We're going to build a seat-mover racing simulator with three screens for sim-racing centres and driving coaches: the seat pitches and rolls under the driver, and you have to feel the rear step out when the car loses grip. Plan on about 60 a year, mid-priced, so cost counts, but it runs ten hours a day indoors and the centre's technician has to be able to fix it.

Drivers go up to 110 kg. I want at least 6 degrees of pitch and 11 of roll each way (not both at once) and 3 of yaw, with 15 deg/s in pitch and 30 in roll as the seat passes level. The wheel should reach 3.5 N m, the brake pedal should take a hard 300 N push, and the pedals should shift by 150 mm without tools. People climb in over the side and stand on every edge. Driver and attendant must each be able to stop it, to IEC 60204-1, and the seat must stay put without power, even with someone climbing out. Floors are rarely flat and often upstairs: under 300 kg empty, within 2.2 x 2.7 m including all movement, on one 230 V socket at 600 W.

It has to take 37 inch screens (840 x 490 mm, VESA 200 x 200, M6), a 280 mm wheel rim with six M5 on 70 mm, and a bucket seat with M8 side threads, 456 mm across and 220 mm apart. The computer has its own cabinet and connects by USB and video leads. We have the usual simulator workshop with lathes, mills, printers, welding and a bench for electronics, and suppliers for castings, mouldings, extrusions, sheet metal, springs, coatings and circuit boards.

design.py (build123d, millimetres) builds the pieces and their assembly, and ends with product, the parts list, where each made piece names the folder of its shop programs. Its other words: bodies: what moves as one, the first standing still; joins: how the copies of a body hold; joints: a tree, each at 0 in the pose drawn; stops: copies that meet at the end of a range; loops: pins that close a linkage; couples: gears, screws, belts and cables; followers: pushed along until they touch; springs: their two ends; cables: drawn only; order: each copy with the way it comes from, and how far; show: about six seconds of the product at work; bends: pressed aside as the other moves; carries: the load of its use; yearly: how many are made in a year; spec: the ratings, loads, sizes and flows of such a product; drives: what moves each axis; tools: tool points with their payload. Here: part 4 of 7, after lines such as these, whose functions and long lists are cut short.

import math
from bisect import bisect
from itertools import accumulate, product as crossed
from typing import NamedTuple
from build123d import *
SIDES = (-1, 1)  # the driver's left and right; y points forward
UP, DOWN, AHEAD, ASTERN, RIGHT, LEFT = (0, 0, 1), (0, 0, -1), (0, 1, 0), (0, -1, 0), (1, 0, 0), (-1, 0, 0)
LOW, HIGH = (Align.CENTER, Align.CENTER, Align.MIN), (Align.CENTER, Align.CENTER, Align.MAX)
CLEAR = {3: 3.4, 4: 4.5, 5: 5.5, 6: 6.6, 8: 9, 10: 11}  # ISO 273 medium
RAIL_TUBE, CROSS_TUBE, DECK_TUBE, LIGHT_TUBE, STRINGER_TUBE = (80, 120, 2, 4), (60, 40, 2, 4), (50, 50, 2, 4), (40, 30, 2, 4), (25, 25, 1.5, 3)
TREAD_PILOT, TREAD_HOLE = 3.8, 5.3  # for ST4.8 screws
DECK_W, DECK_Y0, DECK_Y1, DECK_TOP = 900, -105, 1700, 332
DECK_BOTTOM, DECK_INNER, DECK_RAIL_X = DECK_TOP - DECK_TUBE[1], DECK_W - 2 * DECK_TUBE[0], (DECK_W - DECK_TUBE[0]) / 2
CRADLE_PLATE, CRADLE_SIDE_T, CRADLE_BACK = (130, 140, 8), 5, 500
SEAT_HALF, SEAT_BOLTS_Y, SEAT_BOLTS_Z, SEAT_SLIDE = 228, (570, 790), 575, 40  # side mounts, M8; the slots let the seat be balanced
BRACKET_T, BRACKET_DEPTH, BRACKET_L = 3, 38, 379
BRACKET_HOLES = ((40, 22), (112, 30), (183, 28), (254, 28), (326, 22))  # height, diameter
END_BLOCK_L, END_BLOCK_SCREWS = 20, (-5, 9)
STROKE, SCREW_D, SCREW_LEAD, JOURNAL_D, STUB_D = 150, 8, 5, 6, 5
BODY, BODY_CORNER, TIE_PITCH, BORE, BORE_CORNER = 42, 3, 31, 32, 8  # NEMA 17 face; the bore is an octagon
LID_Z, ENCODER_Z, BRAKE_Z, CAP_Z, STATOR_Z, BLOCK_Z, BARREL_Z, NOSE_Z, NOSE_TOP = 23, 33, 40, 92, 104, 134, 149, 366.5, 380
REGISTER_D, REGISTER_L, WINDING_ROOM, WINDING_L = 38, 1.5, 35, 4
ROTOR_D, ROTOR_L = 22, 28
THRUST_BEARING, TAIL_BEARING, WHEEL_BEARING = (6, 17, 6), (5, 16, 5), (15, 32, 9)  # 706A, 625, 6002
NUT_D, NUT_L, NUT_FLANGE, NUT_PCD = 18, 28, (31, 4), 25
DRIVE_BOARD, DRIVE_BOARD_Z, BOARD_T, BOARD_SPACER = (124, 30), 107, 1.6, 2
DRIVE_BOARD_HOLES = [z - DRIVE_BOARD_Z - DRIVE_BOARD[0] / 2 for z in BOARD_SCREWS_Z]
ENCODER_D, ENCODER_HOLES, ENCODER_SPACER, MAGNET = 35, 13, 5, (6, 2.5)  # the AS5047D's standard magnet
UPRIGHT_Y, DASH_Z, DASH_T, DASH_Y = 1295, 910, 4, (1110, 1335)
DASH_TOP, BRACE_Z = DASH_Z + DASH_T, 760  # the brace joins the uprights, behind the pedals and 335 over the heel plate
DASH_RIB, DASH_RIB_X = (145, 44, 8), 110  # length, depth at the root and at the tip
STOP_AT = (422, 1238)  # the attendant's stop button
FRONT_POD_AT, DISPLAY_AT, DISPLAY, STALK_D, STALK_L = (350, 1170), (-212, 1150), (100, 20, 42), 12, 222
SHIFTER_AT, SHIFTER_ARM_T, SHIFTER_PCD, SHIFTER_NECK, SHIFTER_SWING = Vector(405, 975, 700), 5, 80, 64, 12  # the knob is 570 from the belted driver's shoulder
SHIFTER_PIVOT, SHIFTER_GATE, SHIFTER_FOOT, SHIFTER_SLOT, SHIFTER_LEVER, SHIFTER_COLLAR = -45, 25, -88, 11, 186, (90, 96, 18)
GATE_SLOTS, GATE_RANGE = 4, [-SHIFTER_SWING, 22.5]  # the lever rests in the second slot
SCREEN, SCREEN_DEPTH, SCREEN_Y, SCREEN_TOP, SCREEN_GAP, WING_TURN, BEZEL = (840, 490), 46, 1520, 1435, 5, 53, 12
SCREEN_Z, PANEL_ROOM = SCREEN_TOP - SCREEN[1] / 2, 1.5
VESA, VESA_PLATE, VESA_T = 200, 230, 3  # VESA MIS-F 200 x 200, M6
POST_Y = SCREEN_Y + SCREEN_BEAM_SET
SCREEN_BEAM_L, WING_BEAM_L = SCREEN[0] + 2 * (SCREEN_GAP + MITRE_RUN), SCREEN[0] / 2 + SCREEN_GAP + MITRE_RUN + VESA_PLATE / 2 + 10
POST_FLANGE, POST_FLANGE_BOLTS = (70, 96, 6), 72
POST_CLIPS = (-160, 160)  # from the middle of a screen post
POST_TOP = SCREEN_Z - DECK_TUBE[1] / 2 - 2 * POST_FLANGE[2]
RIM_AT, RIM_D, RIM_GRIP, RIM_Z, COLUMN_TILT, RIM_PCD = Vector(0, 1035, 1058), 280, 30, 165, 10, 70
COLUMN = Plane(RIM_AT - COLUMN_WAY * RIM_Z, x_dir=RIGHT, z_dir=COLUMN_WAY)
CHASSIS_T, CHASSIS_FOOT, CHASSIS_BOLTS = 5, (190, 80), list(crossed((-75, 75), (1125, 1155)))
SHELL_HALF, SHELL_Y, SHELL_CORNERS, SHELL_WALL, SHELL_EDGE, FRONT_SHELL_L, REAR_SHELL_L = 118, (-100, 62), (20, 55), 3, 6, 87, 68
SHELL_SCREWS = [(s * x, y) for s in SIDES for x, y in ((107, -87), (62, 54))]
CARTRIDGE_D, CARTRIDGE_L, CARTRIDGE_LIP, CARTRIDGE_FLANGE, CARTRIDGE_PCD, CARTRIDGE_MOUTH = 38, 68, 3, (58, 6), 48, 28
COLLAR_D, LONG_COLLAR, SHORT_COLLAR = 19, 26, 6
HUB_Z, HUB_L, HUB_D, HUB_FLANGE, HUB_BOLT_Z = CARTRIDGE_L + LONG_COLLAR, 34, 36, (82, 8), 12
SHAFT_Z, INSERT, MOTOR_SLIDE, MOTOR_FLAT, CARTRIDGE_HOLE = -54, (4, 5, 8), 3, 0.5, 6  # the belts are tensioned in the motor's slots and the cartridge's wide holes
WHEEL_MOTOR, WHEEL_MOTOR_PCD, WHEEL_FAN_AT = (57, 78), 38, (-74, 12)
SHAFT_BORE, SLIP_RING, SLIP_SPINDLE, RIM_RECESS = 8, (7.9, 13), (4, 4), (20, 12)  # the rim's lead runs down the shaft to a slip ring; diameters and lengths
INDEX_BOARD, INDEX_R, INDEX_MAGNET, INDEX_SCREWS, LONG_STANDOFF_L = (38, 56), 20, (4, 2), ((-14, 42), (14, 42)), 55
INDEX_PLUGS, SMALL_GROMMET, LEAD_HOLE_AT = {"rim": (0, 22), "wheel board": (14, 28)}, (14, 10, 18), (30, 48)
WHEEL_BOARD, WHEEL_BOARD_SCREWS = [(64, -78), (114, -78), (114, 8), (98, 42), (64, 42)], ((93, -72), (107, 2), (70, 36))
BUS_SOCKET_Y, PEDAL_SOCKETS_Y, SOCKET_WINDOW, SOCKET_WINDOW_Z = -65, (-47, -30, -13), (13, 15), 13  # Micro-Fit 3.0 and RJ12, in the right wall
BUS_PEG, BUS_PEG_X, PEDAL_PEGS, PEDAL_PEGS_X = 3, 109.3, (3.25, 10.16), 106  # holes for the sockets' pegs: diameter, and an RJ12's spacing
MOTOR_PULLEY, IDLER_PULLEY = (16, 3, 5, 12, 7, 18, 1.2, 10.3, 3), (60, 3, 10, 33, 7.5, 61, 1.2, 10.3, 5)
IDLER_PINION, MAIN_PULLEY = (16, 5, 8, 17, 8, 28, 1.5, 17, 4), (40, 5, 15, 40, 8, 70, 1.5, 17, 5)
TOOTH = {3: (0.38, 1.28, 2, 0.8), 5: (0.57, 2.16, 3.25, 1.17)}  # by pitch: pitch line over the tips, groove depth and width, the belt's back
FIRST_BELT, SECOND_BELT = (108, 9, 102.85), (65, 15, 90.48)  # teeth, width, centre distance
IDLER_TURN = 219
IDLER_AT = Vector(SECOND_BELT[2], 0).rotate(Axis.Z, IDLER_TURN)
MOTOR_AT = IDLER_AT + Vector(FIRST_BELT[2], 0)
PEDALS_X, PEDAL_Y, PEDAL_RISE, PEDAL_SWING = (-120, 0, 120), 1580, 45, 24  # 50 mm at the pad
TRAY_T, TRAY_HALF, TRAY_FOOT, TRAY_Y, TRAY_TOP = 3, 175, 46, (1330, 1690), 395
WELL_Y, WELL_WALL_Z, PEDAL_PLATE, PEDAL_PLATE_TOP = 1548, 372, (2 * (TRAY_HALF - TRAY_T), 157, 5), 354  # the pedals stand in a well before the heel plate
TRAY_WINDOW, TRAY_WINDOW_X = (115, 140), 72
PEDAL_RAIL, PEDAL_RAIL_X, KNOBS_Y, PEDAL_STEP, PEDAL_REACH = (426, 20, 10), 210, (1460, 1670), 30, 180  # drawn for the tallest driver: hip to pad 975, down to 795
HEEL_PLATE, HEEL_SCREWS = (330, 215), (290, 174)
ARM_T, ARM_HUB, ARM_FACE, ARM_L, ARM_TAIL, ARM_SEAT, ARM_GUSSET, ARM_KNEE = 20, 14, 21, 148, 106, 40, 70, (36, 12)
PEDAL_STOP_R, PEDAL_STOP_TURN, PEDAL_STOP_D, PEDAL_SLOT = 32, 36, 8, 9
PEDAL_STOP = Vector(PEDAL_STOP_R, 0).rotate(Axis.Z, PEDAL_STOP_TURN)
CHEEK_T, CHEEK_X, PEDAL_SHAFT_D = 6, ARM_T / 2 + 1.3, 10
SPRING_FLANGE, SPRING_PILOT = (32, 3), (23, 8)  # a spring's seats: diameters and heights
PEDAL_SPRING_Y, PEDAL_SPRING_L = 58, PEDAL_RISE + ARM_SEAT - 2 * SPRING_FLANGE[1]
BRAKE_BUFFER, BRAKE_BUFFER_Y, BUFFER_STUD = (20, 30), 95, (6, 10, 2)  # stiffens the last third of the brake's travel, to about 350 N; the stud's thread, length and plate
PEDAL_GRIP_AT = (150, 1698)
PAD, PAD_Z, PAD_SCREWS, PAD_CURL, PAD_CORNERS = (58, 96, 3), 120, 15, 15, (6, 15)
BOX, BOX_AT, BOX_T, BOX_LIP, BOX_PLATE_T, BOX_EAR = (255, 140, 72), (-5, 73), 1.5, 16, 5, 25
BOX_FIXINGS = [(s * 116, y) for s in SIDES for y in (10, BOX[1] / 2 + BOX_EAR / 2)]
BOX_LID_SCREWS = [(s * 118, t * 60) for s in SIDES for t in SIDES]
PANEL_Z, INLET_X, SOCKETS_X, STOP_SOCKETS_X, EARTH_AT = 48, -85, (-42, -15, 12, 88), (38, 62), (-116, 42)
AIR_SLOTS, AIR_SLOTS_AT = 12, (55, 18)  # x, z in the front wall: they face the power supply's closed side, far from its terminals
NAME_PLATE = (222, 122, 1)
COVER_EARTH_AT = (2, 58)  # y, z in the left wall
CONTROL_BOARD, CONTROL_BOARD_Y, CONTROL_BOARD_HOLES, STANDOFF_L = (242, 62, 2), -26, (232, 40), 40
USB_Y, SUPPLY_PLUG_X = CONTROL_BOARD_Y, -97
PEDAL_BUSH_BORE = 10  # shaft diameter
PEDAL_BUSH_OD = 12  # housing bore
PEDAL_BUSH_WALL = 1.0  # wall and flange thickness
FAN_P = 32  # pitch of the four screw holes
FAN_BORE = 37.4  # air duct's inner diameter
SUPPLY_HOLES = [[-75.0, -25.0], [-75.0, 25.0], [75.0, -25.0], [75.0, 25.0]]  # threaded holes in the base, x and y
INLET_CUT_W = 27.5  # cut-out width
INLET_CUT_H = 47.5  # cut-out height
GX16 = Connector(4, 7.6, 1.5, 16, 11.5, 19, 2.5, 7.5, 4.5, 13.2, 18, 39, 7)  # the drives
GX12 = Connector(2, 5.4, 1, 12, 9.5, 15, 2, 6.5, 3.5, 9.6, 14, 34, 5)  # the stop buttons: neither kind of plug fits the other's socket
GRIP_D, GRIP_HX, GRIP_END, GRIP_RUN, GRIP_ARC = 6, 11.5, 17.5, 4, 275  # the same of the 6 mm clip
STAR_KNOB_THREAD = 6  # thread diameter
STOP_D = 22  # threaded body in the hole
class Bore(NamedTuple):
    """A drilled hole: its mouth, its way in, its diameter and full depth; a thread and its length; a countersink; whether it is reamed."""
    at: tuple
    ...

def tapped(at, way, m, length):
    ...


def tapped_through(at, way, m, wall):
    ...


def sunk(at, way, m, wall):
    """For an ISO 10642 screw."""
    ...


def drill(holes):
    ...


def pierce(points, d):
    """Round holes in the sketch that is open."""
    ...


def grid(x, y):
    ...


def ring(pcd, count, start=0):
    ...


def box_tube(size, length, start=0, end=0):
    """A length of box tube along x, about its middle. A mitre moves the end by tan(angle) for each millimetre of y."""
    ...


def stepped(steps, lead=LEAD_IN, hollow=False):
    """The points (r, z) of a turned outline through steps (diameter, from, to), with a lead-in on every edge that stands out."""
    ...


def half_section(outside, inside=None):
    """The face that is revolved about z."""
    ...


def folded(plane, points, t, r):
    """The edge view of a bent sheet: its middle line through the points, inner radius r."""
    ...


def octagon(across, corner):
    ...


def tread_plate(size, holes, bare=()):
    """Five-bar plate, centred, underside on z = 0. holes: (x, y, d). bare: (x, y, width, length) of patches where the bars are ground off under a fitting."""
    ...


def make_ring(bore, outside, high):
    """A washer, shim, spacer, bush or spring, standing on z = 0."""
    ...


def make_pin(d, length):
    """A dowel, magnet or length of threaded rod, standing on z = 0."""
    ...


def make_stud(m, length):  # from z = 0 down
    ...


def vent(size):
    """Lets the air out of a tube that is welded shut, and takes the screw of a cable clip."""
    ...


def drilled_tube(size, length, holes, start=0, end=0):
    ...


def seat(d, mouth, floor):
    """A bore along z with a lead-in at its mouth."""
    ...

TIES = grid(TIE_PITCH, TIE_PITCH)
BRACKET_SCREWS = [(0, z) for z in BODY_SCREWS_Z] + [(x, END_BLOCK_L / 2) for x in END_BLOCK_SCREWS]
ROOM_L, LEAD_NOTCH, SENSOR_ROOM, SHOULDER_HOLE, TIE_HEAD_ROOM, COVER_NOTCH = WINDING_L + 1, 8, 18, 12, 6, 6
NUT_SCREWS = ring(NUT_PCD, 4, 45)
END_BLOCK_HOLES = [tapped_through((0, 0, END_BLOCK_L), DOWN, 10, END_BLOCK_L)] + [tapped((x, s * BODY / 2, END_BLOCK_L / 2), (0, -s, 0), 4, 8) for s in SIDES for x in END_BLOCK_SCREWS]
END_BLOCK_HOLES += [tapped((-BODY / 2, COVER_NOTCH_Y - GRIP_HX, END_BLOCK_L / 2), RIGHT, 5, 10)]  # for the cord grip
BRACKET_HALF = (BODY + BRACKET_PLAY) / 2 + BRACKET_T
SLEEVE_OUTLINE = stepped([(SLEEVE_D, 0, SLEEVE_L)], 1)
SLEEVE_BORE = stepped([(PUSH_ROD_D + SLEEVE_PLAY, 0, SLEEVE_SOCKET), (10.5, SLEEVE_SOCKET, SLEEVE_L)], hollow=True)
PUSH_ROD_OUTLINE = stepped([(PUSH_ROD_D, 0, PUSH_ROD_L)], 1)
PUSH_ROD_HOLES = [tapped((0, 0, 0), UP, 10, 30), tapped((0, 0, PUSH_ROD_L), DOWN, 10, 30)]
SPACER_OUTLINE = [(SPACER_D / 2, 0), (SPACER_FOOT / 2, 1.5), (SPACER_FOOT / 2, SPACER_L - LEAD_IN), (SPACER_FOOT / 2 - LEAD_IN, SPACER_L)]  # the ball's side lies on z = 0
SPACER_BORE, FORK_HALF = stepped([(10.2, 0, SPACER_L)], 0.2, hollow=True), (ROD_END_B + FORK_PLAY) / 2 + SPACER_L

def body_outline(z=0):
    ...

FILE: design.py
def make_ball_nut():
    with BuildPart() as nut:
        revolve(half_section(stepped([(NUT_FLANGE[0], 0, NUT_FLANGE[1]), (NUT_D, NUT_FLANGE[1], NUT_L)]), [(SCREW_D / 2 + 0.05, z) for z in (0, NUT_L)]), Axis.Z)
        with Locations(*[(x, y, NUT_FLANGE[1]) for x, y in NUT_SCREWS]):
            Hole(CLEAR[3] / 2, NUT_FLANGE[1])
    return nut.part


def make_stator():
    """Eight poles, with a register at each end."""
    with BuildPart() as stator:
        with BuildSketch(Plane.XY.offset(STATOR_Z)):
            Polygon(*octagon(BODY, BODY_CORNER), align=None)
            Circle(WINDING_ROOM / 2 - 0.5, mode=Mode.SUBTRACT)
            with PolarLocations(14, 8):
                Rectangle(8, 4)
            with PolarLocations(ROTOR_D / 2, 8):
                Rectangle(2.2, 7)
            Circle(ROTOR_D / 2 + 0.15, mode=Mode.SUBTRACT)
            pierce(TIES, CLEAR[3])
        extrude(amount=BLOCK_Z - STATOR_Z)
        with Locations((0, 0, STATOR_Z), (0, 0, BLOCK_Z)):
            Cylinder(REGISTER_D / 2, 2 * REGISTER_L + 0.2, mode=Mode.SUBTRACT)
    return stator.part


def make_windings():
    """A coil round each pole, joined by the ring of their leads."""
    middle, stack = (STATOR_Z + BLOCK_Z) / 2, BLOCK_Z - STATOR_Z - 2 * REGISTER_L - 0.2
    with BuildPart() as coils:
        with Locations((0, 0, middle)):
            with PolarLocations(14.2, 8):
                Box(4, 8.6, stack + 2 * WINDING_L)
                Box(4, 4, stack, mode=Mode.SUBTRACT)
        revolve(half_section([(15.5, z) for z in (STATOR_Z - 3.4, STATOR_Z - 1)], [(13, z) for z in (STATOR_Z - 3.4, STATOR_Z - 1)]), Axis.Z)
    return coils.part


def make_rotor():
    """Two toothed cups on an axial magnet."""
    with BuildPart() as rotor:
        revolve(half_section(stepped([(ROTOR_D, 0, 13), (ROTOR_D - 2, 13, 15), (ROTOR_D, 15, ROTOR_L)], 0.3), [(JOURNAL_D / 2 + 0.01, z) for z in (0, ROTOR_L)]), Axis.Z)
    return rotor.part


def make_drive_board():
    with BuildPart() as board:
        with BuildSketch():
            RectangleRounded(*DRIVE_BOARD, 1.5)
            pierce([(x, 0) for x in DRIVE_BOARD_HOLES], 3.2)
        extrude(amount=BOARD_T)
    return board.part


def make_encoder_board():
    with BuildPart() as board:
        with BuildSketch():
            Circle(ENCODER_D / 2)
            pierce([(0, s * ENCODER_HOLES) for s in SIDES], 3.2)
        extrude(amount=BOARD_T)
    return board.part


def make_strut_bracket():
    side, web = BRACKET_HALF - BRACKET_T / 2, BRACKET_HALF
    with BuildPart() as bracket:
        extrude(folded(Plane.XY, [(web - BRACKET_DEPTH, -side), (side, -side), (side, side), (web - BRACKET_DEPTH, side)], BRACKET_T, BRACKET_T), BRACKET_L, dir=UP)
        fillet(bracket.edges().filter_by(Axis.Y).group_by(Axis.X)[0], 4)
        with Locations(*[Plane((x, 0, z), z_dir=AHEAD) for x, z in BRACKET_SCREWS]):
            Hole(CLEAR[4] / 2)
        for z, d in BRACKET_HOLES:
            with Locations(Plane((web, 0, z), z_dir=RIGHT)):
                Hole(d / 2, BRACKET_T)
    return bracket.part

def make_end_block():
    with BuildPart() as block:
        extrude(body_outline(), END_BLOCK_L)
        drill(END_BLOCK_HOLES)
    return block.part


def make_sleeve():
    with BuildPart() as sleeve:
        revolve(half_section(SLEEVE_OUTLINE, SLEEVE_BORE), Axis.Z)
    return sleeve.part


def make_push_rod():
    with BuildPart() as rod:
        revolve(half_section(PUSH_ROD_OUTLINE), Axis.Z)
        drill(PUSH_ROD_HOLES)
    return rod.part


def make_ball_spacer():
    with BuildPart() as spacer:
        revolve(half_section(SPACER_OUTLINE, SPACER_BORE), Axis.Z)
    return spacer.part


# ---------------------------------------------------------------- Control stand and screens
UPRIGHT_L, SCREEN_POST_L, SIDE_TIE_L = DASH_Z - DECK_TOP, POST_TOP - DECK_TOP, POST_Y - UPRIGHT_Y - DECK_TUBE[0]
SCREEN_POST_HOLES = [Bore((x, 0, -DECK_TUBE[1] / 2), UP, TREAD_PILOT, DECK_TUBE[2] + 1) for x in POST_CLIPS]
SHIFTER_SCREWS = ring(SHIFTER_PCD, 3, -90)
GATE_THROW = 2 * ((SHIFTER_GATE - SHIFTER_PIVOT) * math.tan(math.radians(SHIFTER_SWING)) + 5 / math.cos(math.radians(SHIFTER_SWING)))
GATE_PITCH = (GATE_THROW - SHIFTER_SLOT) / 2
LEVER_AT = Vector(-GATE_PITCH / 2, 0, SHIFTER_PIVOT)
STALK_OUTLINE = stepped([(STALK_D, 0, STALK_L)])
STALK_HOLES = [tapped((0, 0, 0), UP, 6, 14), tapped((0, 0, STALK_L), DOWN, 6, 14)]


def make_upright():
    return drilled_tube(DECK_TUBE, UPRIGHT_L, vent(DECK_TUBE))


def make_screen_post():
    return drilled_tube(DECK_TUBE, SCREEN_POST_L, SCREEN_POST_HOLES)


def make_side_tie():
    return drilled_tube(DECK_TUBE, SIDE_TIE_L, vent(DECK_TUBE))


def make_screen_beam():
    return box_tube(DECK_TUBE, SCREEN_BEAM_L, -WING_TURN / 2, WING_TURN / 2)


def make_wing_beam():
    return box_tube(DECK_TUBE, WING_BEAM_L, -WING_TURN / 2)


def make_post_flange():
    with BuildPart() as flange:
        with BuildSketch():
            RectangleRounded(*POST_FLANGE[:2], 8)
            pierce([(0, s * POST_FLANGE_BOLTS / 2) for s in SIDES], CLEAR[8])
        extrude(amount=POST_FLANGE[2])
    return flange.part


def make_vesa_plate():
    with BuildPart() as plate:
        with BuildSketch():
            RectangleRounded(VESA_PLATE, VESA_PLATE, 12)
            with Locations(*[(0, s * VESA_PLATE / 2) for s in SIDES]):
                RectangleRounded(VESA - 40, VESA - 40, 20, mode=Mode.SUBTRACT)
            pierce(grid(VESA, VESA), CLEAR[6])
        extrude(amount=VESA_T)
    return plate.part


def make_dash_plate():
    """Drawn in the product's x and y."""
    with BuildPart() as plate:
        with BuildSketch():
            with Locations((0, sum(DASH_Y) / 2)):
                RectangleRounded(DECK_W + 16, DASH_Y[1] - DASH_Y[0], 20)
            with Locations(*[(s * 215, 1222) for s in SIDES]):  # cables drop through these
                SlotOverall(150, 56, mode=Mode.SUBTRACT)
            pierce([*CHASSIS_BOLTS, DISPLAY_AT, *[(s * FRONT_POD_AT[0], FRONT_POD_AT[1]) for s in SIDES]], CLEAR[6])
            pierce([STOP_AT], STOP_D + 0.3)  # IEC 60947-5-1, 22.3
        extrude(amount=DASH_T)
    return plate.part


def make_dash_rib():
    long, root, tip = DASH_RIB
    with BuildPart() as rib:
        with BuildSketch() as outline:
            Polygon((0, 0), (-long, 0), (-long, -tip), (0, -root), align=None)
            fillet(outline.vertices().group_by(Axis.X)[0].sort_by(Axis.Y)[0], 6)
        extrude(amount=DASH_T)
    return rib.part


def make_shifter_arm():
    """Its tongue is welded on a tube that reaches back from the right upright."""
    with BuildPart() as arm:
        with BuildSketch():
            Circle(SHIFTER_COLLAR[1] / 2 + 2)
            with Locations((DECK_RAIL_X - SHIFTER_AT.X, 100)):
                RectangleRounded(DECK_TUBE[0] - 14, 20, 6)
            make_hull()
            pierce([(0, 0)], SHIFTER_NECK + 1)
            pierce(SHIFTER_SCREWS, CLEAR[5])
        extrude(amount=SHIFTER_ARM_T)
    return arm.part


def make_shifter_body():
    """Its flange seats on z = 0."""
    (waist, rim, high), neck = SHIFTER_COLLAR, SHIFTER_NECK / 2
    with BuildPart() as body:
        revolve(half_section([(23, SHIFTER_FOOT), (29, SHIFTER_FOOT + 5), (neck, -6), (neck, 0), (waist / 2, 0), (waist / 2, high), (rim / 2, high), (rim / 2, high + 3), (rim / 2 - 6, SHIFTER_GATE)]), Axis.Z)
        revolve(half_section([(26, SHIFTER_PIVOT - 18), (26, 0), (35, 6), (35, SHIFTER_GATE - 4)]), Axis.Z, mode=Mode.SUBTRACT)
        with BuildSketch(Plane.XY.offset(SHIFTER_GATE)):  # the gate
            with GridLocations(GATE_PITCH, 0, GATE_SLOTS, 1):
                SlotOverall(GATE_THROW, SHIFTER_SLOT, rotation=90)
            Rectangle((GATE_SLOTS - 1) * GATE_PITCH, SHIFTER_SLOT)
        extrude(amount=-4, mode=Mode.SUBTRACT)
        with Locations(Plane((0, 0, SHIFTER_PIVOT), z_dir=RIGHT)):
            Cylinder(7, 56)
        with Locations(Plane(LEVER_AT, z_dir=RIGHT)):
            Cylinder(7, 20.2, mode=Mode.SUBTRACT)
            Cylinder(4.05, 38, mode=Mode.SUBTRACT)
        drill([Bore((x, y, 0), UP, 5, 10) for x, y in SHIFTER_SCREWS])
    return body.part


def make_shifter_gimbal():
    with BuildPart() as gimbal:
        Box(20, 12, 12)
        with Locations(Plane.YZ):
            Cylinder(4, 36)
        with Locations(Plane.XZ):
            Cylinder(3, 26)
    return gimbal.part


def make_shifter_lever():
    """The origin is on its pivot, in the fork."""
    with BuildPart() as lever:
        with Locations((0, 0, 5)):
            Box(14, 26, 26)
        Cylinder(5, SHIFTER_LEVER, align=LOW)
        Box(14, 12.2, 24, mode=Mode.SUBTRACT)
        with Locations(Plane.XZ):
            Cylinder(3.05, 26, mode=Mode.SUBTRACT)
        with Locations((0, 0, SHIFTER_LEVER)):
            Sphere(20)
            with Locations((0, 0, -15)):
                Cone(7, 12, 20, align=HIGH)
    return lever.part


def make_screen_case():
    """The picture faces +z, on z = 0; y is up."""
    w, h = SCREEN
    with BuildPart() as case:
        with BuildSketch():
            RectangleRounded(w, h, 5)
        extrude(amount=-12)
        for wall, mode in ((0, Mode.ADD), (2, Mode.SUBTRACT)):  # the back swells over the electronics
            with BuildSketch(Plane.XY.offset(wall - 12)):
                RectangleRounded(w - 60 - 4 * wall, h - 50 - 4 * wall, 20)
            with BuildSketch(Plane.XY.offset(wall - SCREEN_DEPTH)):
                RectangleRounded(w - 260 - 4 * wall, h - 170 - 4 * wall, 20)
            loft(mode=mode)
        Box(w - 2 * BEZEL, h - 2 * BEZEL, 6, mode=Mode.SUBTRACT)
        Box(w - 2 * BEZEL - 8, h - 2 * BEZEL - 8, 20, mode=Mode.SUBTRACT)
        with Locations(*[(x, y, -SCREEN_DEPTH) for x, y in grid(VESA, VESA)]):
            Cylinder(8, 16, align=LOW)
        drill([Bore((x, y, -SCREEN_DEPTH), UP, 6, 12) for x, y in grid(VESA, VESA)])
    return case.part


def make_screen_panel():
    with BuildPart() as panel:
        with Locations((0, 0, -3)):
            Box(SCREEN[0] - 2 * (BEZEL + PANEL_ROOM), SCREEN[1] - 2 * (BEZEL + PANEL_ROOM), 2, align=LOW)
    return panel.part


def make_display_stalk():
    with BuildPart() as stalk:
        revolve(half_section(STALK_OUTLINE), Axis.Z)
        drill(STALK_HOLES)
    return stalk.part


def make_display():
    """Shift lights and gear number; its M6 stud points down from z = 0."""
    with BuildPart() as display:
        Box(*DISPLAY, align=LOW)
        fillet(display.edges().filter_by(Axis.Y), 12)
        with Locations((0, -DISPLAY[1] / 2, DISPLAY[2] / 2)):
            Box(DISPLAY[0] - 22, 2, DISPLAY[2] - 16, mode=Mode.SUBTRACT)
        Cylinder(3, 10, align=HIGH)
    return display.part


# ---------------------------------------------------------------- Wheel base, in the column's coordinates
CARTRIDGE_SCREWS = ring(CARTRIDGE_PCD, 3, 30)
WHEEL_MOTOR_SCREWS = ring(WHEEL_MOTOR_PCD, 4, 45)
FAN_SCREWS = grid(FAN_P, FAN_P)[::3]
CHASSIS_HOLES = [tapped_through(at + Vector(p), DOWN, 5, CHASSIS_T) for at in (Vector(), IDLER_AT) for p in CARTRIDGE_SCREWS]
CHASSIS_HOLES += [tapped_through(Vector(p), DOWN, 3, CHASSIS_T) for p in [Vector(WHEEL_FAN_AT) + Vector(q) for q in FAN_SCREWS] + [*WHEEL_BOARD_SCREWS, *INDEX_SCREWS]]
CHASSIS_HOLES += [Bore(COLUMN.to_local_coords(Vector(x, y, DASH_TOP)), Vector(UP).rotate(Axis.X, COLUMN_TILT - 90), CLEAR[6], CHASSIS_T + 1) for x, y in CHASSIS_BOLTS]
CARTRIDGE_OUTLINE = stepped([(CARTRIDGE_FLANGE[0], 0, CARTRIDGE_FLANGE[1]), (CARTRIDGE_D, CARTRIDGE_FLANGE[1], CARTRIDGE_L + CARTRIDGE_LIP)])
CARTRIDGE_BORE = stepped([(WHEEL_BEARING[1], 0, CARTRIDGE_L), (CARTRIDGE_MOUTH, CARTRIDGE_L, CARTRIDGE_L + CARTRIDGE_LIP)], hollow=True)
CARTRIDGE_HOLES = [Bore((x, y, 0), UP, CARTRIDGE_HOLE, CARTRIDGE_FLANGE[1] + 1) for x, y in CARTRIDGE_SCREWS]
RACE_SPACER_L = CARTRIDGE_L - 2 * WHEEL_BEARING[2]
RACE_SPACER_OUTLINE, RACE_SPACER_BORE = stepped([(WHEEL_BEARING[1] - 0.2, 0, RACE_SPACER_L)], 0.3), [(CARTRIDGE_MOUTH / 2, z) for z in (0, RACE_SPACER_L)]
SHAFT_OUTLINE = stepped([(WHEEL_BEARING[0], SHAFT_Z, HUB_Z + HUB_L - 2)])
SHAFT_INSIDE = stepped([(SHAFT_BORE, SHAFT_Z, SHAFT_OUTLINE[-1][1])], hollow=True)
HUB_SCREWS, HUB_SCREW = (Vector(LEFT), Vector(ASTERN)), 5
IDLER_PULLEY_Z = -SHORT_COLLAR
IDLER_PINION_Z = IDLER_PULLEY_Z - IDLER_PULLEY[4] - 2 * IDLER_PULLEY[6] - IDLER_PULLEY[7]
IDLER_OUTLINE = stepped([(IDLER_PINION[2], SHAFT_Z, IDLER_PINION_Z + 0.5), (IDLER_PULLEY[2], IDLER_PINION_Z + 0.5, IDLER_PULLEY_Z + 0.5), (WHEEL_BEARING[0], IDLER_PULLEY_Z + 0.5, CARTRIDGE_L), (COLLAR_D, CARTRIDGE_L, CARTRIDGE_L + 6)])
HUB_OUTLINE = stepped([(HUB_D, 0, HUB_L - HUB_FLANGE[1]), (HUB_FLANGE[0], HUB_L - HUB_FLANGE[1], HUB_L)], 1)
HUB_BORE = stepped([(WHEEL_BEARING[0] + 0.03, 0, HUB_L)], hollow=True)
RIM_SCREWS = ring(RIM_PCD, 6, 90)
HUB_HOLES = [tapped_through((x, y, HUB_L), DOWN, 5, HUB_FLANGE[1]) for x, y in RIM_SCREWS] + [tapped_through(out * HUB_D / 2 + Vector(0, 0, HUB_BOLT_Z), -out, HUB_SCREW, (HUB_D - WHEEL_BEARING[0]) / 2) for out in HUB_SCREWS]
SPOKE_T = 4


def collar_outlines(length):
    return stepped([(COLLAR_D, 0, length)], 0.3), stepped([(WHEEL_BEARING[0] + 0.2, 0, length)], 0.3, hollow=True)


def shell_outline(inset=0, z=0):
    with BuildSketch(Plane.XY.offset(z)) as outline:
        with Locations((0, sum(SHELL_Y) / 2)):
            Rectangle(2 * (SHELL_HALF - inset), SHELL_Y[1] - SHELL_Y[0] - 2 * inset)
        fillet(outline.vertices().group_by(Axis.Y)[0], SHELL_CORNERS[0] - inset)
        fillet(outline.vertices().group_by(Axis.Y)[-1], SHELL_CORNERS[1] - inset)
    return outline.sketch


def make_chassis():
    """A plate square to the column, bent at the bottom to a foot that stands on the dash."""
    tilt = math.radians(COLUMN_TILT)
    knee = Vector((DASH_TOP + CHASSIS_T / 2 - COLUMN.origin.Z + CHASSIS_T / 2 * math.sin(tilt)) / math.cos(tilt), -CHASSIS_T / 2)
    toe = knee + Vector(-math.sin(tilt), math.cos(tilt)) * CHASSIS_FOOT[1]
    with BuildPart() as chassis:
        extrude(folded(Plane.YZ, [(SHELL_Y[0] + 10, knee.Y), knee, toe], CHASSIS_T, CHASSIS_T), CHASSIS_FOOT[0] / 2, both=True)
        extrude(shell_outline(), -CHASSIS_T)
        with BuildSketch():
            for points, d in (([(0, 0), IDLER_AT], CARTRIDGE_MOUTH), ([WHEEL_FAN_AT], FAN_BORE - 2), ([LEAD_HOLE_AT], SMALL_GROMMET[0]), (SHELL_SCREWS, CLEAR[4])):
                with Locations(*points):
                    Circle(d / 2)
            for points, d in (([MOTOR_AT], 22.6), ([MOTOR_AT + Vector(p) for p in WHEEL_MOTOR_SCREWS], CLEAR[4])):
                with Locations(*points):
                    SlotCenterToCenter(MOTOR_SLIDE, d)
        extrude(amount=-CHASSIS_T, mode=Mode.SUBTRACT)
        drill(CHASSIS_HOLES)
    return chassis.part


def shell(length):
    """A cup that stands on z = 0 with its open side, with a column for each screw."""
    with BuildPart() as room:
        extrude(shell_outline(SHELL_WALL), length - SHELL_WALL)
        chamfer(room.faces().sort_by(Axis.Z)[-1].edges(), SHELL_EDGE - SHELL_WALL / 2)
        with Locations(*SHELL_SCREWS):
            Cylinder(7, length, align=LOW, mode=Mode.SUBTRACT)
    with BuildPart() as cup:
        extrude(shell_outline(), length)
        chamfer(cup.faces().sort_by(Axis.Z)[-1].edges(), SHELL_EDGE)
        add(room.part, mode=Mode.SUBTRACT)
    return cup.part


def louvres(at, z):
    with BuildSketch(Plane.XY.offset(z)) as slots:
        with Locations(at):
            with GridLocations(0, 8, 1, 5):
                SlotOverall(40, 4)
    extrude(slots.sketch, -SHELL_WALL, mode=Mode.SUBTRACT)


def make_front_shell():
    with BuildPart() as cup:
        add(shell(FRONT_SHELL_L))
        with Locations((0, 0, FRONT_SHELL_L)):
            Hole(COLLAR_D / 2 + 1, SHELL_WALL)
        for s in SIDES:
            louvres((s * 70, 0), FRONT_SHELL_L)
        with BuildSketch(Plane.YZ.offset(SHELL_HALF)):  # the bus and the pedals are plugged in from outside
            with Locations(*[(y, SOCKET_WINDOW_Z) for y in (BUS_SOCKET_Y, *PEDAL_SOCKETS_Y)]):
                RectangleRounded(*SOCKET_WINDOW, 1)
        extrude(amount=-SHELL_WALL, mode=Mode.SUBTRACT)
        drill([Bore((x, y, 0), UP, INSERT[1] + 0.1, INSERT[2] + 2) for x, y in SHELL_SCREWS])
    return cup.part


def make_insert():
    m, outside, length = INSERT
    with BuildPart() as insert:
        Cylinder(outside / 2, length, align=HIGH)
        Hole(m / 2)
    return insert.part


def make_rear_shell():
    with BuildPart() as cup:
        add(shell(REAR_SHELL_L))
        for s in SIDES:
            louvres((s * 70, 0), REAR_SHELL_L)
        with Locations(*[(x, y, REAR_SHELL_L) for x, y in SHELL_SCREWS]):
            CounterBoreHole(2.4, 4.5, REAR_SHELL_L - 8)
    return cup.part


def make_cartridge():
    with BuildPart() as cartridge:
        revolve(half_section(CARTRIDGE_OUTLINE, CARTRIDGE_BORE), Axis.Z)
        drill(CARTRIDGE_HOLES)
    return cartridge.part


def make_race_spacer():
    with BuildPart() as spacer:
        revolve(half_section(RACE_SPACER_OUTLINE, RACE_SPACER_BORE), Axis.Z)
    return spacer.part


def make_collar(length):
    with BuildPart() as collar:
        revolve(half_section(*collar_outlines(length)), Axis.Z)
    return collar.part


def make_long_collar():
    return make_collar(LONG_COLLAR)


def make_short_collar():
    return make_collar(SHORT_COLLAR)


def make_steering_shaft():
    with BuildPart() as shaft:
        revolve(half_section(SHAFT_OUTLINE, SHAFT_INSIDE), Axis.Z)
        drill(SHAFT_SEATS)
    return shaft.part


def make_slip_ring():
    """The capsule turns with the shaft; its spindle stands still and points down from z = 0."""
    with BuildPart() as capsule:
        add(make_pin(*SLIP_RING))
        Cylinder(SLIP_SPINDLE[0] / 2 + 0.05, SLIP_RING[1] - 3, align=LOW, mode=Mode.SUBTRACT)
    return capsule.part


def make_slip_spindle():
    with BuildPart() as spindle:
        revolve(half_section(stepped([(SLIP_SPINDLE[0], -SLIP_SPINDLE[1], SLIP_RING[1] - 3.1)], 0.3)), Axis.Z)
    return spindle.part


def make_index_board():
    with BuildPart() as board:
        with BuildSketch():
            with Locations((0, INDEX_R)):
                RectangleRounded(*INDEX_BOARD, 3)
            pierce(INDEX_SCREWS, 3.2)
            pierce([(0, 0)], SLIP_SPINDLE[0] + 0.3)
        extrude(amount=BOARD_T)
    return board.part


def make_wheel_board():
    with BuildPart() as board:
        with BuildSketch() as outline:
            Polygon(*WHEEL_BOARD, align=None)
            fillet(outline.vertices(), 3)
            pierce(WHEEL_BOARD_SCREWS, 3.2)
            pierce([(BUS_PEG_X, BUS_SOCKET_Y)], BUS_PEG)
            pierce([(PEDAL_PEGS_X, y + s * PEDAL_PEGS[1] / 2) for y in PEDAL_SOCKETS_Y for s in SIDES], PEDAL_PEGS[0])
        extrude(amount=BOARD_T)
    return board.part


def make_idler_shaft():
    with BuildPart() as shaft:
        revolve(half_section(IDLER_OUTLINE), Axis.Z)
        drill(IDLER_SEATS)
    return shaft.part


def make_wheel_hub():
    with BuildPart() as hub:
        revolve(half_section(HUB_OUTLINE, HUB_BORE), Axis.Z)
        drill(HUB_HOLES)
    return hub.part


def make_rim():
    """Its spokes seat on z = 0."""
    r, dish = (RIM_D - RIM_GRIP) / 2, RIM_Z - HUB_Z - HUB_L
    with BuildPart() as spokes:
        revolve(half_section([(46, 0), (r, dish - 6), (r, dish + 6), (46, 10), (42, SPOKE_T)]), Axis.Z)
        with BuildSketch():
            Circle(56)
            Polygon((-r, -12), (-50, -34), (50, -34), (r, -12), (r, 22), (50, 34), (-50, 34), (-r, 22), align=None)
            Polygon((-30, -40), (-17, -r), (17, -r), (30, -40), align=None)
        extrude(amount=2 * dish, mode=Mode.INTERSECT)
    with BuildPart() as rim:
        with Locations((0, 0, dish)):
            Torus(r, RIM_GRIP / 2)
        add(spokes.part)
        revolve(half_section([(27, SPOKE_T), (26, 18), (20, 23)]), Axis.Z)  # horn boss
        with Locations(*[(s * x, y, 12) for s in SIDES for x, y in ((62, 16), (62, -14), (82, 4))]):  # buttons
            Cylinder(6, 16, align=LOW)
        Cylinder(RIM_RECESS[0] / 2, RIM_RECESS[1], align=LOW, mode=Mode.SUBTRACT)  # room for its plug
        with Locations(*[(x, y, SPOKE_T) for x, y in RIM_SCREWS]):
            Hole(CLEAR[5] / 2, SPOKE_T)
    return rim.part


def make_paddle():
    """A shift paddle behind the right spoke; the left one is the same, turned half round."""
    with BuildPart() as paddle:
        with BuildSketch(Plane.XY.offset(-16)):
            Circle(112)
            Circle(88, mode=Mode.SUBTRACT)
            with Locations((100, 0)):
                RectangleRounded(70, 124, 20, mode=Mode.INTERSECT)
            with Locations((70, 0)):
                Rectangle(48, 28)
        extrude(amount=3)
        with Locations((50, 0, -16)):
            Box(8, 28, 16, align=LOW)
    return paddle.part


def make_wheel_motor():
    """Its face seats on z = 0; the shaft points to -z. The encoder sits under the rear cap."""
    d, length = WHEEL_MOTOR
    with BuildPart() as motor:
        revolve(half_section(stepped([(22, -2, 0), (d, 0, 14), (d - 2, 14, length - 26), (d, length - 26, length - 12), (36, length - 12, length)])), Axis.Z)
        with Locations((0, 0, -2)):
            Cylinder(MOTOR_PULLEY[2] / 2 + 0.05, 50, align=LOW, mode=Mode.SUBTRACT)
        drill([Bore((x, y, 0), UP, 4, 8) for x, y in WHEEL_MOTOR_SCREWS])
    return motor.part


def make_wheel_motor_shaft():
    with BuildPart() as shaft:
        revolve(half_section(stepped([(MOTOR_PULLEY[2], -26, 47.9)], 0.3)), Axis.Z)
        with Locations((MOTOR_PULLEY[2] / 2, 0, -26)):
            Box(2 * MOTOR_FLAT, MOTOR_PULLEY[2], 20, align=LOW, mode=Mode.SUBTRACT)
    return shaft.part


def pitch_radius(pulley):
    return pulley[0] * pulley[1] / (2 * math.pi)


def pulley_middle(pulley):
    return pulley[4] + pulley[6] + pulley[7] / 2


def make_pulley(pulley):
    """The hub's end lies on z = 0; a groove and the set screw point along x."""
    teeth, pitch, bore, hub, hub_l, flange, flange_t, face, m = pulley
    over, depth, wide, _ = TOOTH[pitch]
    tip = pitch_radius(pulley) - over
    with BuildPart() as wheel:
        Cylinder(hub / 2, hub_l, align=LOW)
        with Locations((0, 0, hub_l), (0, 0, hub_l + flange_t + face)):
            Cylinder(flange / 2, flange_t, align=LOW)
        with BuildSketch(Plane.XY.offset(hub_l + flange_t)):
            Circle(tip)
            with PolarLocations(tip, teeth):
                SlotOverall(2 * depth, wide, mode=Mode.SUBTRACT)
        extrude(amount=face)
        Hole(bore / 2)
        with Locations(Plane((0, 0, hub_l / 2), z_dir=RIGHT)):
            Cylinder(m / 2, hub, align=LOW, mode=Mode.SUBTRACT)
    return wheel.part


def belt_point(belt, first, second, s, h):
    """The point that lies s along the belt, clockwise from where it leaves the first pulley, and h outside the pitch line."""
    r1, r2, span = pitch_radius(first), pitch_radius(second), belt[2]
    a = math.asin((r1 - r2) / span)
    run, wrap = span * math.cos(a), r2 * (math.pi - 2 * a)
    if s < run:
        return Vector((r1 + h) * math.sin(a) + s * math.cos(a), (r1 + h) * math.cos(a) - s * math.sin(a))
    if s < run + wrap:
        return Vector(span, 0) + Vector(r2 + h, 0).rotate(Axis.Z, math.degrees(math.pi / 2 - a - (s - run) / r2))
    if (s := s - run - wrap) < run:
        return Vector(span + (r2 + h) * math.sin(a) - s * math.cos(a), -(r2 + h) * math.cos(a) - s * math.sin(a))
    return Vector(r1 + h, 0).rotate(Axis.Z, math.degrees(a - math.pi / 2 - (s - run) / r1))


def belt_phases(belt, first, second):
    """The angle, from the line of centres, at which a belt tooth lies in each pulley."""
    teeth = [belt_point(belt, first, second, (k + 0.5) * first[1], 0) for k in range(belt[0])]
    back, front = min(teeth, key=lambda p: p.X), max(teeth, key=lambda p: p.X)
    return math.degrees(math.atan2(back.Y, back.X)), math.degrees(math.atan2(front.Y, front.X - belt[2]))


def seat_depth(m):
    """How far a set screw's tip lies under the shaft's skin, on the cone of its seat."""
    return 1 + 0.6 * (m / 8 + 0.1)


def screw_seat(pulley, z, turn):
    """A drilled spot in a shaft, for the set screw of the pulley whose hub ends at z."""
    out = Vector(RIGHT).rotate(Axis.Z, turn)
    return Bore(out * pulley[2] / 2 + Vector(0, 0, z - pulley[4] / 2), -out, pulley[8] + 0.2, 1)


FIRST_PHASES, SECOND_PHASES = belt_phases(FIRST_BELT, IDLER_PULLEY, MOTOR_PULLEY), [IDLER_TURN + turn for turn in belt_phases(SECOND_BELT, MAIN_PULLEY, IDLER_PINION)]
SHAFT_SEATS = [screw_seat(MAIN_PULLEY, -LONG_COLLAR, SECOND_PHASES[0])]
SHAFT_SEATS += [Bore(out * WHEEL_BEARING[0] / 2 + Vector(0, 0, HUB_Z + HUB_BOLT_Z), -out, HUB_SCREW + 0.2, 1) for out in HUB_SCREWS]
IDLER_SEATS = [screw_seat(IDLER_PULLEY, IDLER_PULLEY_Z, FIRST_PHASES[0]), screw_seat(IDLER_PINION, IDLER_PINION_Z, SECOND_PHASES[1])]


def make_belt(belt, first, second):
    """The first pulley's axis is z, the second lies along x."""
    teeth, wide, span = belt
    over, depth, groove, back = TOOTH[first[1]]
    tooth = [(-0.45 * groove, 0), (-0.25 * groove, 0.85 * depth), (0.25 * groove, 0.85 * depth), (0.45 * groove, 0)]
    r1, r2 = pitch_radius(first) + back, pitch_radius(second) + back
    a = math.asin((r1 - r2) / span)
    leave, meet = (r1 * math.sin(a), r1 * math.cos(a)), (span + r2 * math.sin(a), r2 * math.cos(a))
    with BuildPart() as loop:
        with BuildSketch():
            with BuildLine():
                Line(leave, meet)
                ThreePointArc(meet, (span + r2, 0), (meet[0], -meet[1]))
                Line((meet[0], -meet[1]), (leave[0], -leave[1]))
                ThreePointArc((leave[0], -leave[1]), (-r1, 0), leave)
            make_face()
            Polygon(*[belt_point(belt, first, second, (k + 0.5) * first[1] + u, -over - v) for k in range(teeth) for u, v in tooth][::-1], align=None, mode=Mode.SUBTRACT)
        extrude(amount=wide / 2, both=True)
    return loop.part


# ---------------------------------------------------------------- Pedals. Arm and cheek are drawn with x forward and y up from the pivot
HEEL_Y = TRAY_Y[0] + HEEL_PLATE[1] / 2
HEEL_BOLTS = [(x, y + HEEL_Y) for x, y in grid(*HEEL_SCREWS)]
TRAY_Z, KNOBS = DECK_TOP + PEDAL_RAIL[2], [(s * PEDAL_RAIL_X, y) for s in SIDES for y in KNOBS_Y]
SPRING_SEATS, BRAKE_BUFFER_AT = [(x, PEDAL_Y + PEDAL_SPRING_Y) for x in PEDALS_X], (PEDALS_X[1], PEDAL_Y + BRAKE_BUFFER_Y)
PEDAL_GRIP_SCREW = (PEDAL_GRIP_AT[0], PEDAL_GRIP_AT[1] - GRIP_HX)
PEDAL_PLATE_HOLES = [tapped_through((*at, 0), DOWN, m, PEDAL_PLATE[2]) for m, points in ((8, SPRING_SEATS), (BUFFER_STUD[0], [BRAKE_BUFFER_AT]), (5, [PEDAL_GRIP_SCREW])) for at in points]
ARM_HOLES = [tapped((-ARM_FACE, PAD_Z + s * PAD_SCREWS, 0), RIGHT, 4, 8) for s in SIDES]
ARM_HOLES += [tapped((PEDAL_SPRING_Y, ARM_SEAT, 0), AHEAD, 8, ARM_HUB), Bore((-ARM_HUB, 0, 0), RIGHT, 4.2, ARM_HUB + 1, 5, ARM_HUB - 2)]
CHEEK_BORES = [Bore((0, 0, CHEEK_T), DOWN, PEDAL_BUSH_OD, CHEEK_T + 1, ream=True), Bore((PEDAL_STOP.X, PEDAL_STOP.Y, CHEEK_T), DOWN, PEDAL_STOP_D, CHEEK_T + 1, ream=True)]
CHEEK_HOLES = [tapped_through((0, s * ENCODER_HOLES, CHEEK_T), DOWN, 3, CHEEK_T) for s in SIDES]
CHEEK_HOLES += [Bore((0, 0, z), way, PEDAL_BUSH_BORE, CHEEK_T + 1, sink=PEDAL_BUSH_OD + 2 * PEDAL_BUSH_WALL) for z, way in ((CHEEK_T, DOWN), (0, UP))]  # the chamfers clear the bend of the bush's flange
PEDAL_SHAFT_L = 2 * (CHEEK_X + CHEEK_T)
PEDAL_SHAFT_OUTLINE = stepped([(PEDAL_SHAFT_D - 0.04, 0, PEDAL_SHAFT_L)])
SPRING_SEAT_OUTLINE = stepped([(SPRING_FLANGE[0], 0, SPRING_FLANGE[1]), (SPRING_PILOT[0], SPRING_FLANGE[1], SPRING_PILOT[1])])
SPRING_SEAT_BORE = stepped([(CLEAR[8], 0, SPRING_PILOT[1])], hollow=True)
PAD_HOLES = [sunk((0, s * PAD_SCREWS, PAD[2]), DOWN, 4, PAD[2]) for s in SIDES]


def make_pedal_tray():
    """Drawn in the product's coordinates."""
    side, top, foot = TRAY_HALF - TRAY_T / 2, TRAY_TOP - TRAY_T / 2, TRAY_Z + TRAY_T / 2
    half = [(side, top), (side, foot), (TRAY_HALF + TRAY_FOOT, foot)]
    with BuildPart() as tray:
        extrude(folded(Plane.XZ.offset(-TRAY_Y[0]), [*[(-x, z) for x, z in half[::-1]], *half], TRAY_T, TRAY_T), TRAY_Y[1] - TRAY_Y[0], dir=AHEAD)
        with BuildSketch(Plane.XY.offset(WELL_WALL_Z)):  # the well
            with Locations((0, TRAY_Y[1])):
                Rectangle(2 * TRAY_HALF, 2 * (TRAY_Y[1] - WELL_Y))
            with Locations(*[(s * TRAY_WINDOW_X, HEEL_Y) for s in SIDES]):
                RectangleRounded(*TRAY_WINDOW, 15)
        extrude(amount=TRAY_TOP - WELL_WALL_Z, mode=Mode.SUBTRACT)
        with Locations(*[(x, y, TRAY_TOP) for x, y in KNOBS]):
            Hole(CLEAR[STAR_KNOB_THREAD] / 2 + 0.5)
        with Locations(*[(x, y, TRAY_TOP) for x, y in HEEL_BOLTS]):
            Hole(CLEAR[4] / 2)
    return tray.part


def make_pedal_plate():
    """Drawn in the product's x and y, under z = 0."""
    with BuildPart() as plate:
        with BuildSketch():
            with Locations((0, WELL_Y + PEDAL_PLATE[1] / 2)):
                RectangleRounded(*PEDAL_PLATE[:2], 4)
        extrude(amount=-PEDAL_PLATE[2])
        drill(PEDAL_PLATE_HOLES)
    return plate.part


def make_sensor_collar():
    """With the encoder lid it shuts a pedal's sensor in against shoes and grit."""
    with BuildPart() as collar:
        extrude(body_outline(), ENCODER_SPACER)
        Hole(SENSOR_ROOM / 2)
        with Locations(*[(0, s * ENCODER_HOLES) for s in SIDES]):
            Hole(CLEAR[3] / 2)
    return collar.part


def make_brake_buffer():
    with BuildPart() as rubber:
        with Locations((0, 0, BUFFER_STUD[2])):
            Cylinder(BRAKE_BUFFER[0] / 2, BRAKE_BUFFER[1] - BUFFER_STUD[2], align=LOW)
        fillet(rubber.edges().sort_by(Axis.Z)[-1], 2)
    return rubber.part


def make_brake_buffer_stud():
    m, length, plate = BUFFER_STUD
    with BuildPart() as stud:
        add(make_stud(m, length))
        Cylinder(BRAKE_BUFFER[0] / 2, plate, align=LOW)
    return stud.part


def make_heel_plate():
    return tread_plate(HEEL_PLATE, [(x, y, CLEAR[4]) for x, y in grid(*HEEL_SCREWS)])


def make_pedal_cheek():
    with BuildPart() as cheek:
        with BuildSketch() as outline:
            Polygon((-26, -PEDAL_RISE), (34, -PEDAL_RISE), (42, 34), (-22, 26), align=None)
            fillet(outline.vertices().sort_by(Axis.Y)[2:], 14)
        extrude(amount=CHEEK_T)
        drill(CHEEK_BORES + CHEEK_HOLES)
    return cheek.part


def arm_outline():
    with BuildSketch() as outline:
        Polygon((-ARM_HUB, -ARM_HUB), (ARM_HUB, -ARM_HUB), ARM_KNEE, (ARM_KNEE[0], ARM_SEAT), (ARM_TAIL, ARM_SEAT), (ARM_TAIL, ARM_SEAT + ARM_HUB), (0, ARM_GUSSET), (0, ARM_L), (-ARM_FACE, ARM_L),
                (-ARM_FACE, PAD_Z - 24), (-ARM_HUB, PAD_Z - 42), align=None)
        fillet(outline.vertices(), 6)
    return outline.sketch

def arm_slot():
    """The stop pin meets its ends with the pedal released and fully pressed."""
    play = math.degrees((PEDAL_SLOT - PEDAL_STOP_D) / 2 / PEDAL_STOP_R)
    with BuildSketch() as slot:
        SlotArc(CenterArc((0, 0), PEDAL_STOP_R, PEDAL_STOP_TURN + play, PEDAL_SWING - 2 * play, mode=Mode.PRIVATE), PEDAL_SLOT)
    return slot.sketch


def make_pedal_arm():
    with BuildPart() as arm:
        extrude(arm_outline(), ARM_T / 2, both=True)
        extrude(arm_slot(), ARM_T / 2, both=True, mode=Mode.SUBTRACT)
        seat(PEDAL_SHAFT_D, ARM_T / 2, -ARM_T / 2)
        drill(ARM_HOLES)
    return arm.part


def make_pedal_shaft():
    with BuildPart() as shaft:
        revolve(half_section(PEDAL_SHAFT_OUTLINE), Axis.Z)
    return shaft.part


def make_pedal_spring(size):
    wire, outside, *_ = size
    return make_ring(outside - 2 * wire, outside, PEDAL_SPRING_L)


def make_spring_seat():
    with BuildPart() as cup:
        revolve(half_section(SPRING_SEAT_OUTLINE, SPRING_SEAT_BORE), Axis.Z)
    return cup.part


def make_pedal_pad():
    """Its back seats on z = 0; both ends curl away from the foot."""
    wide, long, t = PAD
    flat = long / 2 - 16
    end = Vector(flat, t / 2) + Vector(17, 0).rotate(Axis.Z, -PAD_CURL)
    with BuildPart() as pad:
        extrude(folded(Plane.YZ, [(-end.X, end.Y), (-flat, t / 2), (flat, t / 2), end], t, t), wide / 2, both=True)
        for s, r in zip(SIDES, PAD_CORNERS):
            fillet(pad.edges().filter_by(lambda e: abs(e.length - t) < 0.01 and s * e.center().Y > end.X - 1), r)
        with Locations(*[(s * 18, y, t) for s in SIDES for y in (-20, 0, 20)]):
            Hole(4)
        drill(PAD_HOLES)
    return pad.part


# ---------------------------------------------------------------- Controller box; the origin is the middle of the tray's underside
SUPPLY_SCREWS = [tuple(p) for p in SUPPLY_HOLES]
STANDOFFS = [(x, y + CONTROL_BOARD_Y) for x, y in grid(*CONTROL_BOARD_HOLES)]
BOX_PLATE_HOLES = [sunk((x, y, -BOX_PLATE_T), UP, 4, BOX_PLATE_T) for x, y in [*SUPPLY_SCREWS, EARTH_AT]] + [tapped_through((x, y, 0), DOWN, 3, BOX_PLATE_T) for x, y in STANDOFFS]
SOCKETS = [(x, GX16) for x in SOCKETS_X] + [(x, GX12) for x in STOP_SOCKETS_X]
USB_Z = BOX_T + STANDOFF_L + CONTROL_BOARD[2] + 5.5


def make_box_plate():
    with BuildPart() as plate:
        with BuildSketch():
            with Locations((0, BOX_EAR / 2)):
                RectangleRounded(BOX[0], BOX[1] + BOX_EAR, 3)
            pierce(BOX_FIXINGS, TREAD_HOLE)
        extrude(amount=-BOX_PLATE_T)
        drill(BOX_PLATE_HOLES)
    return plate.part


def make_box_tray():
    wall, top = (BOX[1] - BOX_T) / 2, BOX[2] - 1.5 * BOX_T
    half = [(wall, BOX_T / 2), (wall, top), (BOX[1] / 2 - BOX_LIP, top)]
    with BuildPart() as tray:
        extrude(folded(Plane.YZ, [*[(-y, z) for y, z in half[::-1]], *half], BOX_T, BOX_T), BOX[0] / 2 - 2 * BOX_T - 0.2, both=True)
        with BuildSketch():
            for points, d in (([*SUPPLY_SCREWS, EARTH_AT], CLEAR[4]), (STANDOFFS, CLEAR[3]), (BOX_FIXINGS[::2], TREAD_HOLE)):
                with Locations(*points):
                    Circle(d / 2)
        extrude(amount=BOX_T, mode=Mode.SUBTRACT)
        with BuildSketch(Plane.XZ.offset(-BOX[1] / 2)):  # front wall: IEC 60320 inlet, GX16 and GX12 sockets, and the air's way in
            with Locations((INLET_X, PANEL_Z)):
                Rectangle(INLET_CUT_H, INLET_CUT_W)
            for x, gx in SOCKETS:
                with Locations((x, PANEL_Z)):
                    Circle(gx.thread / 2 + 0.1)
            with Locations(AIR_SLOTS_AT):
                with GridLocations(10, 0, AIR_SLOTS, 1):
                    SlotOverall(22, 3.5, rotation=90)
        extrude(amount=BOX_T, dir=ASTERN, mode=Mode.SUBTRACT)
        with BuildSketch(Plane.XZ.offset(BOX[1] / 2)):  # rear wall: vents
            with Locations((0, BOX[2] / 2)):
                with GridLocations(11, 0, 17, 1):
                    SlotOverall(44, 3.5, rotation=90)
        extrude(amount=BOX_T, dir=AHEAD, mode=Mode.SUBTRACT)
        with Locations(*[(x, y, BOX[2] - BOX_T) for x, y in BOX_LID_SCREWS]):
            Hole(2.3 / 2, BOX_T)
    return tray.part


def make_box_cover():
    wall, top = (BOX[0] - BOX_T) / 2, BOX[2] - BOX_T / 2
    with BuildPart() as cover:
        extrude(folded(Plane.XZ, [(-wall, 0.3), (-wall, top), (wall, top), (wall, 0.3)], BOX_T, BOX_T), BOX[1] / 2, both=True)
        with Locations(*[(x, y, BOX[2]) for x, y in BOX_LID_SCREWS]):
            Hole(CLEAR[3] / 2, BOX_T)
        with BuildSketch(Plane.YZ.offset(-BOX[0] / 2)):  # left wall, closed before the mains terminals: USB type B and the earth screw
            with Locations((USB_Y, USB_Z)):
                RectangleRounded(18, 17, 2)
            with Locations(COVER_EARTH_AT):
                Circle(CLEAR[4] / 2)
        extrude(amount=BOX_T, dir=RIGHT, mode=Mode.SUBTRACT)
    return cover.part


def make_name_plate():
    with BuildPart() as plate:
        with BuildSketch():
            RectangleRounded(*NAME_PLATE[:2], 2)
        extrude(amount=NAME_PLATE[2])
    return plate.part


def make_control_board():
    with BuildPart() as board:
        with BuildSketch():
            RectangleRounded(*CONTROL_BOARD[:2], 3)
            pierce(grid(*CONTROL_BOARD_HOLES), 3.2)
        extrude(amount=CONTROL_BOARD[2])
    return board.part


def make_mains_plug():
    """IEC 60320 C13; the inlet's face lies on z = 0."""
    with BuildPart() as plug:
        with BuildSketch():
            Polygon((-12.2, -8.2), (12.2, -8.2), (12.2, 3.2), (7.2, 8.2), (-7.2, 8.2), (-12.2, 3.2), align=None)
            with Locations((-7, -2), (7, -2), (0, 2)):
                Rectangle(2, 4, mode=Mode.SUBTRACT)
        extrude(amount=-16)
        for z, wide, high in ((0, 28, 20), (22, 26, 19), (36, 13, 13)):
            with BuildSketch(Plane.XY.offset(z)):
                RectangleRounded(wide, high, 4)
        loft(ruled=True)
    return plug.part


def make_standoff(length, m=3, across=5.5, stud=6, deep=8):
    """Male and female; it stands on z = 0."""
    with BuildPart() as standoff:
        with BuildSketch():
            RegularPolygon(across / 2, 6, major_radius=False)
        extrude(amount=length)
        Cylinder(m / 2, stud, align=HIGH)
        drill([Bore((0, 0, length), DOWN, m, deep)])
    return standoff.part


# ---------------------------------------------------------------- Where each copy lies, what it moves with, and the order in which it is fitted
# The rig shakes in use: each screw that has no locking nut, lock nut or lock washer goes in with medium thread locker, the tapping screws apart.
PLACES, BODIES, JOINS, FASTENERS = {}, {"base": []}, [], {}
SCREW_KINDS = {"Cap screw": "ISO4762", "Button screw": "ISO7380", "Sunk screw": "ISO10642", "Set screw": "ISO4026", "Stud": "ROD"}
NUT_KINDS = {"Nut": "ISO4032", "Thin nut": "ISO4035", "Locking nut": "ISO10511"}
HERE, FLIP, SEAT_BOLT_SEAT = Location(), Rot(180, 0, 0), SEAT_HALF + CRADLE_SIDE_T


def facing(at, way, x_dir=None):
    return Plane(at, z_dir=way, x_dir=x_dir).location


def join(kind, ones, others):
    JOINS.extend([one, other, kind] for one in ones for other in others)


def pair(kind, ones, others):
    JOINS.extend([one, other, kind] for one, other in zip(ones, others))
